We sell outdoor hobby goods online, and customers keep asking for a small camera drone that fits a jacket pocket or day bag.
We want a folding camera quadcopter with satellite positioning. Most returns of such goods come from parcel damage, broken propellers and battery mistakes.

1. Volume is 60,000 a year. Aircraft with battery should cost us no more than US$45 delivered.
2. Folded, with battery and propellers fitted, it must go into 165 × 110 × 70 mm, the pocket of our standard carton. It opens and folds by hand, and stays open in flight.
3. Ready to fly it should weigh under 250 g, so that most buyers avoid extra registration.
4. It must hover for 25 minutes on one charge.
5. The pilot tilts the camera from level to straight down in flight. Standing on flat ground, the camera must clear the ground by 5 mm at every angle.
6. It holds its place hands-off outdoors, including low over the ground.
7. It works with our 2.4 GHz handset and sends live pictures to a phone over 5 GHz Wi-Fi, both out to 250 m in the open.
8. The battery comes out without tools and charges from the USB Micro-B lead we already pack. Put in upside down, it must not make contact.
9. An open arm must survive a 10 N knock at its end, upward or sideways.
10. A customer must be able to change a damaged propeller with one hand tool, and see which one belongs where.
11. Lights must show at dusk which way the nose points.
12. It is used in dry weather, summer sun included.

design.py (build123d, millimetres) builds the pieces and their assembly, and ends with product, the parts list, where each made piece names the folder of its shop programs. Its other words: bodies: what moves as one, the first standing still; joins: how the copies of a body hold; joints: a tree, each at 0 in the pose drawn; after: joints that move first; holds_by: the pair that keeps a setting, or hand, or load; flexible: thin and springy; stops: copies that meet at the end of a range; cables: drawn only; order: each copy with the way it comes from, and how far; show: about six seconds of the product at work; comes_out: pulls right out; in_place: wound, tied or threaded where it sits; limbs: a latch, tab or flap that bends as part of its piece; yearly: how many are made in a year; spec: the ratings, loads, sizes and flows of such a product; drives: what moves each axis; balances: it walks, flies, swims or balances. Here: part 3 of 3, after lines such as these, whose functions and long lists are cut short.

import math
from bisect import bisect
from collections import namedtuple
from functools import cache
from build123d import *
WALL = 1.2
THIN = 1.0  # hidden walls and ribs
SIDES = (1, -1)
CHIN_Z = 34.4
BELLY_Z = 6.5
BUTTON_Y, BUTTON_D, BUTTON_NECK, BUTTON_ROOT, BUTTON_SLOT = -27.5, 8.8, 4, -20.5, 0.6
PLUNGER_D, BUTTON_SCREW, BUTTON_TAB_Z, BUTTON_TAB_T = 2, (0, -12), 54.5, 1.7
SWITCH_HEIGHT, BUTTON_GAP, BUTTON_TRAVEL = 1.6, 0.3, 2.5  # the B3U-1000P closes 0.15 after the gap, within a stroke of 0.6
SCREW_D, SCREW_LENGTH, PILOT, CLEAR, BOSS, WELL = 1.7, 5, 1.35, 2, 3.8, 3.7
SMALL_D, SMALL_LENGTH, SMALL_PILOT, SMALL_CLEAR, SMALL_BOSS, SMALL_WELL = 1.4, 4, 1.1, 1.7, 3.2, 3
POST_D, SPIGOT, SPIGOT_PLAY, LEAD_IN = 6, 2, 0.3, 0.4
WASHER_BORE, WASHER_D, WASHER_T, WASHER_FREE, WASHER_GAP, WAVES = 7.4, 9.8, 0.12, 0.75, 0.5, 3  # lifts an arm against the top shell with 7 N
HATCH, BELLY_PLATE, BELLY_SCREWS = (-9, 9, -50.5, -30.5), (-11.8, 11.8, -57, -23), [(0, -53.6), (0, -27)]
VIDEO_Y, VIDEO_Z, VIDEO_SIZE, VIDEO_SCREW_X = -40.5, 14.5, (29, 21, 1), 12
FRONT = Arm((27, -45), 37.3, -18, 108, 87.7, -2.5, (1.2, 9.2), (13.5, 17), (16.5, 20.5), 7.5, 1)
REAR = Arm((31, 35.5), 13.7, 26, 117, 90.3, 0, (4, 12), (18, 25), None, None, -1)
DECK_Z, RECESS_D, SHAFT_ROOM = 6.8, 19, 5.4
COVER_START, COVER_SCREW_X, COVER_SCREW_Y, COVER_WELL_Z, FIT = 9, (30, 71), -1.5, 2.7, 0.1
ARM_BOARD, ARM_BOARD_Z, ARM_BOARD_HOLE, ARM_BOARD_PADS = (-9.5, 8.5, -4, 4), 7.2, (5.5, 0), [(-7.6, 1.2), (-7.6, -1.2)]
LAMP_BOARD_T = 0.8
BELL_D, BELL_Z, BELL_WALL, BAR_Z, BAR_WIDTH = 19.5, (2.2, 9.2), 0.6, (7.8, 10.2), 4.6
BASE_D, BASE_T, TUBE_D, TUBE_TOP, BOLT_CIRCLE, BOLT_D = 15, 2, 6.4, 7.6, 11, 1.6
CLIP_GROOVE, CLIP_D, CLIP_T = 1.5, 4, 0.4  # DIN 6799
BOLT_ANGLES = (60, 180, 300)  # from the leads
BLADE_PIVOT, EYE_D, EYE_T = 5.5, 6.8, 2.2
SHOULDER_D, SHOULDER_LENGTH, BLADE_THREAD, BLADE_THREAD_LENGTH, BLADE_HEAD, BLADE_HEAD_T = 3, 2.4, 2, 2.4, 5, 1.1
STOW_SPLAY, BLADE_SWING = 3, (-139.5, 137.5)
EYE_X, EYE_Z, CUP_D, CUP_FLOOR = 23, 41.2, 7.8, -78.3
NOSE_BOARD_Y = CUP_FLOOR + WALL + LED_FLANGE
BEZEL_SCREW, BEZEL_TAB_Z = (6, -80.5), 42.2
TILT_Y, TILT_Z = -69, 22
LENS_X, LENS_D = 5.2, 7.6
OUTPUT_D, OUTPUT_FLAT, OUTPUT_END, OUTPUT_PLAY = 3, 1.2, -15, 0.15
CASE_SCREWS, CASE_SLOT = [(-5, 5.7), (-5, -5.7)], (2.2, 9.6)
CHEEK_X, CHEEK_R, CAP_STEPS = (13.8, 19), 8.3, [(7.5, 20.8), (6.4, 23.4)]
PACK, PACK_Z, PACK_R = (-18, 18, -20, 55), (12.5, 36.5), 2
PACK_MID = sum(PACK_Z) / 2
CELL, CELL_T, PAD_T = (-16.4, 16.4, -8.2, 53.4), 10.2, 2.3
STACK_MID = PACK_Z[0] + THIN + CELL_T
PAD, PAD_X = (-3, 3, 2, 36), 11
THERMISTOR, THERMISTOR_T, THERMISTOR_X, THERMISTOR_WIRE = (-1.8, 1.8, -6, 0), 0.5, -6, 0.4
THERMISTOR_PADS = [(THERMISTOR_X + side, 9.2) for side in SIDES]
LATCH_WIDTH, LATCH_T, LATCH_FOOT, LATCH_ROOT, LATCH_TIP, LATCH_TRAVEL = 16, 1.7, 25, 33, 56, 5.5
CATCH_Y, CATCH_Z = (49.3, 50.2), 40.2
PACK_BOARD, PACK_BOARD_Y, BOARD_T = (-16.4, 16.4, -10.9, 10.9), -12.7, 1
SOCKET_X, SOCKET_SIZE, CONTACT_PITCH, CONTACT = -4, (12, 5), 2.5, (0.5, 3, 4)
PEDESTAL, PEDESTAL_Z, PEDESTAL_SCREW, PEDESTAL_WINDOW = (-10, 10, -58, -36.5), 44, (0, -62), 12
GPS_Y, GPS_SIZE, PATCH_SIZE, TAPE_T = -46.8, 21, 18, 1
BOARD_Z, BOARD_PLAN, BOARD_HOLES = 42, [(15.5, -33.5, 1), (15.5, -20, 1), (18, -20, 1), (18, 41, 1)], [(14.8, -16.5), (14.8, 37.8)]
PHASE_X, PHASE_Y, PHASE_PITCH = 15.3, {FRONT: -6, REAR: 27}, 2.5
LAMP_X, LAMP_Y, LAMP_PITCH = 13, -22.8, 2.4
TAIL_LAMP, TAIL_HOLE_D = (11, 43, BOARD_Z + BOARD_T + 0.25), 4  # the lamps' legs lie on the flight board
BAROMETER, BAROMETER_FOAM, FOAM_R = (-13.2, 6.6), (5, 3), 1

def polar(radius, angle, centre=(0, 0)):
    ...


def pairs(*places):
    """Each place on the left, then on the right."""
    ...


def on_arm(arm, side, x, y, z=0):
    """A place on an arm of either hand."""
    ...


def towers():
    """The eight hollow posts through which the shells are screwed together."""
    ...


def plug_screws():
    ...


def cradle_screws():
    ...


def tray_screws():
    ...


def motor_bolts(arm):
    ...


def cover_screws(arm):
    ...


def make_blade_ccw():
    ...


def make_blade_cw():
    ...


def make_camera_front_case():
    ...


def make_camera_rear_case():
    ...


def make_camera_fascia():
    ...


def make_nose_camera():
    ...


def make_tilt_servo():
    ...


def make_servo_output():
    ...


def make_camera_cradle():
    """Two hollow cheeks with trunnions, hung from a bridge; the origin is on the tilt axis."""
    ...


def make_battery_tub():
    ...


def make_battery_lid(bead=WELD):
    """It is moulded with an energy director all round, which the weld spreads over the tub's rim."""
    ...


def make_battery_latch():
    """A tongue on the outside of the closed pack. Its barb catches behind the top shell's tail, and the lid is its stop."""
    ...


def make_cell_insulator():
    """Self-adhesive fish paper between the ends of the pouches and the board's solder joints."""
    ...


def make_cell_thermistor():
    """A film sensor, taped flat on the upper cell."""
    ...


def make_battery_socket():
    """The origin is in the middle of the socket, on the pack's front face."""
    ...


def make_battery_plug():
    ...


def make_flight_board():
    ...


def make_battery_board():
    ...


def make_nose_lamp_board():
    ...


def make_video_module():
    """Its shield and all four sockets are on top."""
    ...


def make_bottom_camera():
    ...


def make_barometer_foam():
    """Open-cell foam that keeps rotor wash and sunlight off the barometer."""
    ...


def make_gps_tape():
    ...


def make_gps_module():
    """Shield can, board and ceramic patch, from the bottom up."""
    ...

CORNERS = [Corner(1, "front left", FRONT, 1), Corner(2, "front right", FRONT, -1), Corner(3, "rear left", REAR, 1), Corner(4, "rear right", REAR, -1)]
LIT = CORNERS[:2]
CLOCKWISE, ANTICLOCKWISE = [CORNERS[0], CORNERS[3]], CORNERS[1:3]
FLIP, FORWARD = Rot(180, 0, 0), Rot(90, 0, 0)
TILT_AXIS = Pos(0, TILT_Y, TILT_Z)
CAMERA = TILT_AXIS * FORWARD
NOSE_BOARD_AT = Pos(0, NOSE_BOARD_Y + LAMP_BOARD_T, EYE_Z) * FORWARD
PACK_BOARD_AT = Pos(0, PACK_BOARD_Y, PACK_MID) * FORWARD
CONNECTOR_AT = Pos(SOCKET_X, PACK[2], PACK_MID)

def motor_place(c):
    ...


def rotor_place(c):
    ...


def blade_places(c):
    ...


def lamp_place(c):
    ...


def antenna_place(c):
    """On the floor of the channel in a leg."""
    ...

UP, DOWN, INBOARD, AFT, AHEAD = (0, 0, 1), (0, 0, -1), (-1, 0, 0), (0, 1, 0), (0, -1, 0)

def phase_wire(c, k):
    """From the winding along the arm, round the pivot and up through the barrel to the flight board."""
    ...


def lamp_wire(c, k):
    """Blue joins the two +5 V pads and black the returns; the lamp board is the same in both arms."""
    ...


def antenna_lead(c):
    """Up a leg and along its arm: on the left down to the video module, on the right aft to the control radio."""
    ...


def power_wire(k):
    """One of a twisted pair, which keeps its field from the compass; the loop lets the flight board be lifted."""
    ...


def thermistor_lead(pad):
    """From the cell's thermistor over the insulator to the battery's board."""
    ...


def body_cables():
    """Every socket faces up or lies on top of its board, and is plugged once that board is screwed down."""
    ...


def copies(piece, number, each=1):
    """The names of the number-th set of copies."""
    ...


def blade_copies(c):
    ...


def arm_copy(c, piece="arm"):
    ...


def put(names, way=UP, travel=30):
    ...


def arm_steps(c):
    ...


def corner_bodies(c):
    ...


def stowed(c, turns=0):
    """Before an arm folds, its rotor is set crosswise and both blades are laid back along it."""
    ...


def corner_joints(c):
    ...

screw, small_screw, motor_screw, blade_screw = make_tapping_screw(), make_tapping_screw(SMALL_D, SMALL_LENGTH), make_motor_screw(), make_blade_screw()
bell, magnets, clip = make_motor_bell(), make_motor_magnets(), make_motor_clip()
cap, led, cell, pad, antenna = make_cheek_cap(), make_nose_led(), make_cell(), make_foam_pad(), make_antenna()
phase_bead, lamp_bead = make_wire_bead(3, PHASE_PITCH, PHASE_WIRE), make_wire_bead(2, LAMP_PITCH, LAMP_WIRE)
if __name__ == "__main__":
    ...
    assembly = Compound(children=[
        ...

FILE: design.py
        *[rotor_place(c) * Pos(0, 0, -CLIP_T - 0.05) * clip for c in CORNERS],  # Motor clip
        *[place * make_blade_cw() for c in CLOCKWISE for place in blade_places(c)],  # Blade CW
        *[place * make_blade_ccw() for c in ANTICLOCKWISE for place in blade_places(c)],  # Blade CCW
        *[place * blade_screw for c in CORNERS for place in blade_places(c)],  # Blade screw, thread lock
        TILT_AXIS * make_camera_cradle(),  # Camera cradle-1
        *[TILT_AXIS * Rot(0, 90 * side, 0) * Pos(0, 0, CHEEK_X[1]) * cap for side in SIDES],  # Cheek cap
        CAMERA * make_camera_front_case(),  # Camera front case-1
        CAMERA * make_camera_rear_case(),  # Camera rear case-1
        CAMERA * make_camera_fascia(),  # Camera fascia-1
        CAMERA * Pos(LENS_X, 0, 0) * make_nose_camera(),  # Nose camera-1
        CAMERA * make_tilt_servo(),  # Tilt servo-1
        CAMERA * Rot(-90, 0, 0) * make_servo_output(),  # Servo output-1
        NOSE_BOARD_AT * make_nose_lamp_board(),  # Nose lamp board-1
        *[Pos(side * EYE_X, NOSE_BOARD_Y, EYE_Z) * FORWARD * led for side in SIDES],  # Nose LED
        Pos(0, 0, BOARD_Z) * make_flight_board(),  # Flight board-1
        *[Pos(side * TAIL_LAMP[0], *TAIL_LAMP[1:]) * Rot(-90, 0, 0) * led for side in SIDES],  # Tail LED
        Pos(*BAROMETER, BOARD_Z + BOARD_T) * make_barometer_foam(),  # Barometer foam-1
        *[Pos(c.side * PHASE_X, PHASE_Y[c.arm], BOARD_Z + BOARD_T) * phase_bead for c in CORNERS],  # Motor lead relief
        *[Pos(c.side * LAMP_X, LAMP_Y, BOARD_Z + BOARD_T) * lamp_bead for c in LIT],  # Lamp lead relief
        Pos(0, VIDEO_Y, VIDEO_Z) * make_video_module(),  # Video module-1
        Pos(0, VIDEO_Y, BELLY_Z) * make_bottom_camera(),  # Bottom camera-1
        Pos(0, GPS_Y, PEDESTAL_Z) * make_gps_tape(),  # GPS tape-1
        Pos(0, GPS_Y, PEDESTAL_Z + TAPE_T) * make_gps_module(),  # GPS module-1
        *[antenna_place(c) * antenna for c in LIT],  # Antenna
        CONNECTOR_AT * make_battery_plug(),  # Battery plug-1
        make_battery_tub(),  # Battery tub-1
        make_battery_lid(),  # Battery lid-1
        make_battery_latch(),  # Battery latch-1
        *[Pos(0, 0, STACK_MID) * Rot(0, turn, 0) * cell for turn in (180, 0)],  # Cell
        Pos(0, CELL[2], STACK_MID) * FORWARD * make_cell_insulator(),  # Cell insulator-1
        *[Pos(side * PAD_X, 0, STACK_MID + CELL_T) * pad for side in SIDES],  # Foam pad
        Pos(THERMISTOR_X, 0, STACK_MID + CELL_T) * make_cell_thermistor(),  # Cell thermistor-1
        PACK_BOARD_AT * make_battery_board(),  # Battery protection board-1
        CONNECTOR_AT * make_battery_socket(),  # Battery socket-1
        *[on_arm(c.arm, c.side, *at, DECK_Z - WALL) * FLIP * motor_screw for c in CORNERS for at in motor_bolts(c.arm)],  # Motor screw, nylon patch
        *[on_arm(c.arm, c.side, *at, COVER_WELL_Z - THIN) * FLIP * screw for c in CORNERS for at in cover_screws(c.arm)],  # Cover screw
        *[Pos(x, y, top - SPIGOT - WALL) * FLIP * screw for x, y, top in towers()],  # Shell screw
        *[Pos(at) * screw for at in tray_screws()],  # Tray screw
        *[Pos(*at, BOARD_Z + BOARD_T) * screw for at in pairs(*BOARD_HOLES)],  # Board screw
        *[Pos(*at, VIDEO_Z + VIDEO_SIZE[2]) * screw for at in pairs((VIDEO_SCREW_X, VIDEO_Y))],  # Video screw
        *[Pos(*at, BELLY_Z - WALL) * FLIP * screw for at in BELLY_SCREWS],  # Belly screw
        *[Pos(*at, CHIN_Z + WALL) * screw for at in cradle_screws()],  # Cradle screw
        *[Pos(*at, PACK_MID - SOCKET_SIZE[1] / 2 + WALL) * screw for at in plug_screws()],  # Plug screw
        *[Pos(*at, BEZEL_TAB_Z + WALL) * small_screw for at in pairs(BEZEL_SCREW)],  # Bezel screw
        *[lamp_place(c) * Pos(*ARM_BOARD_HOLE, LAMP_BOARD_T) * small_screw for c in LIT],  # Lamp screw
        *[CAMERA * Pos(*at, -THIN) * FLIP * small_screw for at in CASE_SCREWS],  # Case screw
        TILT_AXIS * Pos(OUTPUT_END - WALL, 0, 0) * Rot(0, -90, 0) * small_screw,  # Horn screw-1
        Pos(*BUTTON_SCREW, BUTTON_TAB_Z - BUTTON_TAB_T) * FLIP * small_screw,  # Button screw-1
    ])

GREY, DARK = "#8590ad paint", "#2b3244 plastic"
MOTOR = "1503 brushless outrunner motor 2400 KV 7.4 V 35 W, sensorless"  # its peak; hovering it takes 8 W
SERVO_UNIT = "2 g micro servo 5 V with 250:1 gearbox and potentiometer, 0.03 N m"
MADE = {
    ("ABS", GREY): ["Top shell", "Lower shell", "Power button", *[arm_copy(c)[:-2] for c in CORNERS]],
    ("ABS", "#7d88a4 plastic"): ["Belly cover", "Battery tub", "Battery lid", "Battery latch", *[arm_copy(c, "cover")[:-2] for c in CORNERS]],
    ("ABS", DARK): ["Tray", "Camera cradle", "Cheek cap", "Camera front case", "Camera rear case"],
    ("PC", "black plastic"): ["Nose bezel", "Camera fascia"],
    ("PC", "clear dark blue plastic"): ["Arm lens"],
    ("PA6-GF30", "#33373f plastic"): ["Blade CW", "Blade CCW"],
    ("stainless spring steel 301", "stainless steel"): ["Detent spring"],
    ("bolt steel 23MnB4", "blackened steel"): ["Blade screw, thread lock"],
    ("FR4", "green plastic"): ["Flight board", "Arm lamp board", "Nose lamp board", "Battery protection board"],
    ("foam", "black foam"): ["GPS tape", "Foam pad", "Barometer foam"],
    ("card", "#4f6b5c card"): ["Cell insulator"],
}
RELIEFS = copies("Motor lead relief", 1, 4) + copies("Lamp lead relief", 1, 2)
TRAITS = {
    "Detent spring": {"flexible": True},
    "Battery lid": {"set": True},  # its energy director is melted down in the weld
    "Blade screw, thread lock": {"threads": [{"male": True, "d": BLADE_THREAD, "pitch": 0.4, "from": [0, 0, -0.4], "to": [0, 0, -BLADE_THREAD_LENGTH]}]},
}


def tapped(d, pitch, places, z0, z1):
    return [{"male": False, "d": d, "pitch": pitch, "from": [*at, z0], "to": [*at, z1]} for at in places]


def each(joint, value, corners=CORNERS):
    return {f"{c.name} {joint}": value for c in corners}


product = {
    "name": "Folding GPS camera quadcopter drone",
    "yearly": 60000,
    "pieces": {
        **{name: {"folder": name.split(",")[0].lower().replace(" ", "_"), "material": material, "finish": finish, **TRAITS.get(name, {})}
           for (material, finish), names in MADE.items() for name in names},
        # The material of a bought unit is that of its main part
        "Motor base": {"bought": MOTOR, "finish": "aluminium", "material": "aluminium", "grams": 1,
                       "threads": tapped(BOLT_D, 0.35, [polar(BOLT_CIRCLE / 2, angle) for angle in BOLT_ANGLES], 0, BASE_T)},
        "Motor stator": {"bought": MOTOR, "finish": "blackened steel", "material": "electrical steel", "grams": 1.8},
        "Motor winding": {"bought": MOTOR, "finish": "copper", "material": "copper", "grams": 1.5},
        "Motor bearing": {"bought": MOTOR, "finish": "steel", "material": "bearing steel", "grams": 0.2},
        "Motor bell": {"bought": MOTOR, "finish": "aluminium", "material": "steel", "grams": 2.6,
                       "threads": tapped(BLADE_THREAD, 0.4, pairs((BLADE_PIVOT, 0)), BAR_Z[1] - 0.4, BAR_Z[0])},
        "Motor magnets": {"bought": MOTOR, "finish": "nickel", "material": "NdFeB", "grams": 1.6},
        "Motor clip": {"bought": MOTOR, "finish": "blackened steel", "material": "spring steel", "grams": 0.03},
        "Tilt servo": {"bought": SERVO_UNIT, "finish": "black plastic", "material": "acetal", "grams": 1.9},
        "Servo output": {"bought": SERVO_UNIT, "finish": "white plastic", "material": "acetal", "grams": 0.1},
        "Nose camera": {"bought": "camera module 8.5 x 8.5 with 120 degree lens and flex, 3.3 V 0.3 W", "finish": "#8a94a6 plastic", "material": "PC", "grams": 1},
        "Bottom camera": {"bought": "1080p optical flow camera module 8 x 8 with flex, 3.3 V 0.2 W", "finish": "black plastic", "material": "PC", "grams": 0.5},
        "Video module": {"bought": "5 GHz Wi-Fi video module for two cameras, 5 V 1.5 W", "finish": "red plastic", "material": "FR4", "grams": 3},
        "GPS module": {"bought": "GPS and GLONASS receiver module with compass and 18 mm patch, 3.3 V 0.1 W", "finish": "#d8b48c plastic", "material": "ceramic", "grams": 5.5},
        "Antenna": {"bought": "self-adhesive 2.4 and 5 GHz strip antenna with U.FL lead", "finish": "black plastic", "material": "PET", "grams": 0.2},
        "Nose LED": {"bought": "LED 3", "finish": "white plastic"},
        "Tail LED": {"bought": "LED 3", "finish": "red plastic"},
        "Cell": {"bought": "lithium polymer pouch cell 103362, 3.7 V 2.5 Ah 8C", "finish": "aluminium", "material": "lithium polymer", "grams": 37},
        "Cell thermistor": {"bought": "100k NTC film thermistor with two leads", "finish": "#c98a2b plastic", "material": "PET", "grams": 0.02},
        "Battery plug": {"bought": "4-way blade plug with ears, 2.5 mm pitch, 20 A", "finish": "black plastic", "material": "PA6", "grams": 0.8},
        "Battery socket": {"bought": "4-way blade socket, 2.5 mm pitch, 20 A", "finish": "black plastic", "material": "PA6", "grams": 0.6},
        "Wave washer": {"bought": f"wave washer {WASHER_BORE} x {WASHER_D} x {WASHER_T}, {WAVES} waves, free height {WASHER_FREE}", "finish": "stainless steel",
                        "material": "stainless spring steel 301", "grams": 0.03, "flexible": True},
        **{f"{use} lead relief": {"bought": f"neutral-cure silicone, a bead of {grams} g", "finish": "white rubber", "material": "silicone", "grams": grams}
           for use, grams in (("Motor", 0.04), ("Lamp", 0.03))},
        "Motor screw, nylon patch": {"bought": "ISO7045 M1.6x3 with pre-applied nylon locking patch"},
        **{f"{use} screw": {"bought": f"TAPPING {SCREW_D}x{SCREW_LENGTH}"} for use in ("Cover", "Shell", "Tray", "Board", "Video", "Belly", "Cradle", "Plug")},
        **{f"{use} screw": {"bought": f"TAPPING {SMALL_D}x{SMALL_LENGTH}"} for use in ("Bezel", "Lamp", "Case", "Horn", "Button")},
    },
    "bodies": {
        "frame": ["Lower shell-1"],
        **{body: names for c in CORNERS for body, names in corner_bodies(c).items()},
        "camera": ["Camera front case-1", "Camera rear case-1", "Camera fascia-1", "Nose camera-1", "Tilt servo-1", *copies("Case screw", 1, 2)],
        "battery": ["Battery tub-1", "Battery lid-1", "Battery latch-1", "Cell-1", "Cell-2", "Cell insulator-1", "Foam pad-1", "Foam pad-2",
                    "Cell thermistor-1", "Battery protection board-1", "Battery socket-1"],
    },
    "joins": [
        *[[name, "Camera cradle-1", "glue"] for name in copies("Cheek cap", 1, 2)],
        ["Camera fascia-1", "Camera front case-1", "glue"],
        ["Nose camera-1", "Camera front case-1", "glue"],
        ["Bottom camera-1", "Belly cover-1", "glue"],
        *[[name, other, how] for name in copies("Nose LED", 1, 2) for other, how in (("Nose lamp board-1", "solder"), ("Nose bezel-1", "glue"))],
        *[[name, "Flight board-1", "glue"] for name in RELIEFS],
        ["Barometer foam-1", "Flight board-1", "glue"],  # at its corners, clear of the sensor's port
        *[[name, "Flight board-1", "solder"] for name in copies("Tail LED", 1, 2)],
        ["Battery socket-1", "Battery protection board-1", "solder"],
        *[[name, "Battery protection board-1", "solder"] for name in copies("Cell", 1, 2)],
        ["Battery lid-1", "Battery tub-1", "weld"],  # ultrasonic, on the lid's energy director
        ["Battery latch-1", "Battery lid-1", "glue"],  # solvent cement; the two pegs take the pull
        # A drop of medium-strength anaerobic thread locker in each tapped hole of the bells
        *[[name, f"Motor bell-{c.number}", "glue"] for c in CORNERS for name in copies("Blade screw, thread lock", c.number, 2)],
        ["GPS tape-1", "Tray-1", "glue"],
        ["GPS module-1", "GPS tape-1", "glue"],
        *[[f"Antenna-{c.number}", arm_copy(c), "glue"] for c in LIT],
        ["Cell insulator-1", "Cell-1", "glue"],
        ["Cell-1", "Battery tub-1", "glue"],
        ["Cell-2", "Cell-1", "glue"],
        ["Cell thermistor-1", "Cell-2", "glue"],
        *[[name, "Cell-2", "glue"] for name in copies("Foam pad", 1, 2)],
    ],
    "joints": [
        *[joint for c in CORNERS for joint in corner_joints(c)],
        {"name": "camera tilt", "type": "hinge", "on": "frame", "moves": "camera", "at": [0, TILT_Y, TILT_Z], "axis": [1, 0, 0], "range": [0, 90]},
        {"name": "battery slide", "type": "slide", "on": "frame", "moves": "battery", "at": [0, 0, PACK_MID], "axis": [0, 1, 0], "range": [0, 75], "comes_out": True,
         "after": {"battery latch": LATCH_TRAVEL}, "holds_by": ["Battery latch-1", "Top shell-1"]},
    ],
    "limbs": [
        {"name": "battery latch", "of": "Battery latch-1", "box": [[-LATCH_WIDTH / 2 - 0.5, LATCH_ROOT, PACK_Z[1] - 1], [LATCH_WIDTH / 2 + 0.5, LATCH_TIP + 1, CATCH_Z + 5]],
         "at": [0, LATCH_ROOT, PACK_Z[1] + LATCH_T / 2], "axis": [-1, 0, 0], "range": [0, LATCH_TRAVEL]},
        {"name": "power button", "of": "Power button-1", "box": [[-BUTTON_D, BUTTON_Y - BUTTON_D, BOARD_Z], [BUTTON_D, BUTTON_SCREW[1] - 2, 62]],
         "at": [0, BUTTON_SCREW[1] - 2, BUTTON_TAB_Z - BUTTON_TAB_T / 2], "axis": [1, 0, 0], "range": [0, BUTTON_TRAVEL]},
    ],
    "stops": [{"joint": f"{c.name} fold", "at": at, "between": [arm_copy(c), "Lower shell-1" if c.arm is REAR else "Top shell-1"]} for c in CORNERS for at in (0, c.arm.fold)]
    + [{"joint": f"{c.name} blade {k}", "at": at, "between": blade_copies(c)} for c in CORNERS for k in (1, 2) for at in BLADE_SWING]
    + [{"joint": "battery slide", "at": 0, "between": ["Battery tub-1", "Lower shell-1"]}],
    "drives": [
        *[{"joint": f"{c.name} rotor", "by": [f"Motor stator-{c.number}", f"Motor magnets-{c.number}"], "rated": 0.009, "peak": 0.018, "speed": 78000, "brake": False} for c in CORNERS],
        {"joint": "camera tilt", "by": ["Servo output-1", "Tilt servo-1"], "rated": 0.015, "peak": 0.03, "speed": 60, "brake": False},
    ],
    "balances": True,

    # Supply rails
    #   7.4 V, 4.7 A hovering, held to 15 A by the flight board (the motors could draw 18, the converter 0.5): two cells, four tabs to the protection board
    #     with its balancer, 20 A fuse and two 1 milliohm switches, blade connector, a twisted pair of 20 AWG wires to the flight board
    #   5 V, 2 A: step-down converter on the flight board, for the video module, servo and lamps
    #   3.3 V, 0.6 A: regulator on the flight board, for the processor, inertial sensor, barometer, radio and GPS module
    # Loads
    #   each motor, 4.5 A peak: its own sensorless controller and six transistors on the flight board, three phase wires through the arm
    #   arm, nose and tail lamps: one low-side switch, two wires to each lamp board; the tail lamps are on the flight board
    #   tilt servo: three-way lead; GPS and compass: six-way ribbon; video module: four-way lead
    #   cameras: a flex each to the video module; antennas: one in each leg, with a coax through its arm
    #   cell thermistor: two leads to the charger on the protection board
    #   power button: a switch on the flight board latches the converter; the stop keys are on the handset and disable all four controllers
    "cables": [*[phase_wire(c, k) for c in CORNERS for k in (-1, 0, 1)], *[lamp_wire(c, k) for c in LIT for k in (0, 1)], *map(antenna_lead, LIT),
               *map(power_wire, (0, 1)), *body_cables(), *map(thermistor_lead, THERMISTOR_PADS)],
    "order": [
        *[{"group": f"{c.name} arm", "steps": arm_steps(c)} for c in CORNERS],
        {"group": "camera front", "steps": [{"put": ["Camera front case-1"]}, put("Nose camera-1", AFT), put("Camera fascia-1", AHEAD)]},
        {"group": "camera", "steps": [{"put": ["Camera cradle-1"]}, {"put": ["Tilt servo-1", "Servo output-1"], "path": [[5, 0, 0], [0, -30, 0]]}, put("Horn screw-1", (-1, 0, 0)),
                                      put("@camera front", AHEAD), put("Camera rear case-1", AFT), put(copies("Case screw", 1, 2), AFT),
                                      put("Cheek cap-1", (1, 0, 0)), put("Cheek cap-2", (-1, 0, 0))]},
        {"group": "nose lamps", "steps": [{"put": ["Nose lamp board-1"]}, put(copies("Nose LED", 1, 2), AHEAD)]},
        {"group": "nose", "steps": [{"put": ["Nose bezel-1"]}, put("@nose lamps", AFT)]},
        {"group": "belly", "steps": [{"put": ["Belly cover-1"]}, put("Bottom camera-1")]},
        {"group": "battery board", "steps": [{"put": ["Battery protection board-1"]}, put("Battery socket-1", AHEAD)]},
        {"group": "cells", "steps": [{"put": ["Cell-1"]}, put("Cell-2"), put("Cell thermistor-1"), put("Cell insulator-1", AHEAD), put("@battery board", AHEAD)]},
        {"group": "battery", "steps": [{"put": ["Battery tub-1"]}, *map(put, ("@cells", copies("Foam pad", 1, 2), "Battery lid-1", "Battery latch-1"))]},
        {"group": "flight board", "steps": [{"put": ["Flight board-1"]}, put(copies("Tail LED", 1, 2))]},
        {"group": "top", "steps": [{"put": ["Top shell-1"]}, put("Power button-1", DOWN, 40), put("Button screw-1", DOWN, 40)]},
        {"put": ["Lower shell-1"]},
        *[put(names, DOWN, 50) for names in ("@belly", copies("Belly screw", 1, 2), "@camera")],
        *[put(names, UP, 70) for names in (
            copies("Cradle screw", 1, 2), "Video module-1", copies("Video screw", 1, 2), "Battery plug-1", copies("Plug screw", 1, 2),
            "@nose", copies("Bezel screw", 1, 2), copies("Wave washer", 1, 4), *[f"@{c.name} arm" for c in CORNERS], copies("Detent spring", 1, 4),
            "Tray-1", copies("Tray screw", 1, 5), "@flight board", copies("Board screw", 1, 4), "Barometer foam-1", "GPS tape-1", "GPS module-1")],
        {"put": RELIEFS, "in_place": "poured"},  # once the arms' wires are soldered
        put("@top", UP, 70),
        put(copies("Shell screw", 1, 8), DOWN, 60),
        put([name for c in CORNERS for name in blade_copies(c)]),
        put(copies("Blade screw, thread lock", 1, 8)),
        put("@battery", AFT, 90),
    ],
    "show": [
        {"light": True, "seconds": 0.3},
        {"move": {**each("rotor", 1080), "camera tilt": 90}, "seconds": 1.5, "steady": True},
        {"move": {**each("rotor", 2160), "camera tilt": 0}, "seconds": 1.5, "steady": True},
        {"move": {name: turn for c in CORNERS for name, turn in stowed(c, 6).items()}, "seconds": 0.6},
        {"move": each("fold", REAR.fold, CORNERS[2:]), "seconds": 0.7},
        {"move": each("fold", FRONT.fold, LIT), "seconds": 0.7},
        {"move": each("fold", 0, LIT), "seconds": 0.6},
        {"move": each("fold", 0, CORNERS[2:]), "seconds": 0.6},
        {"move": {**each("rotor", 2520), **each("blade 1", 0), **each("blade 2", 0)}, "seconds": 0.6},
    ],
    "spec": {"size": [None, None, 60], "grams": 220, "volts": 7.4, "watts": 35, "run_hours": 0.42, "use": "outdoor", "rpm": 8000,
             # Each rotor's full thrust on a fresh battery, and a knock on a front and on a rear arm
             "loads": [*[{"on": f"Motor base-{c.number}", "newtons": 2, "way": list(UP)} for c in CORNERS],
                       *[{"on": arm_copy(c), "newtons": 10, "way": list(UP), "at": list(motor_place(c).position)} for c in CLOCKWISE]]},
}
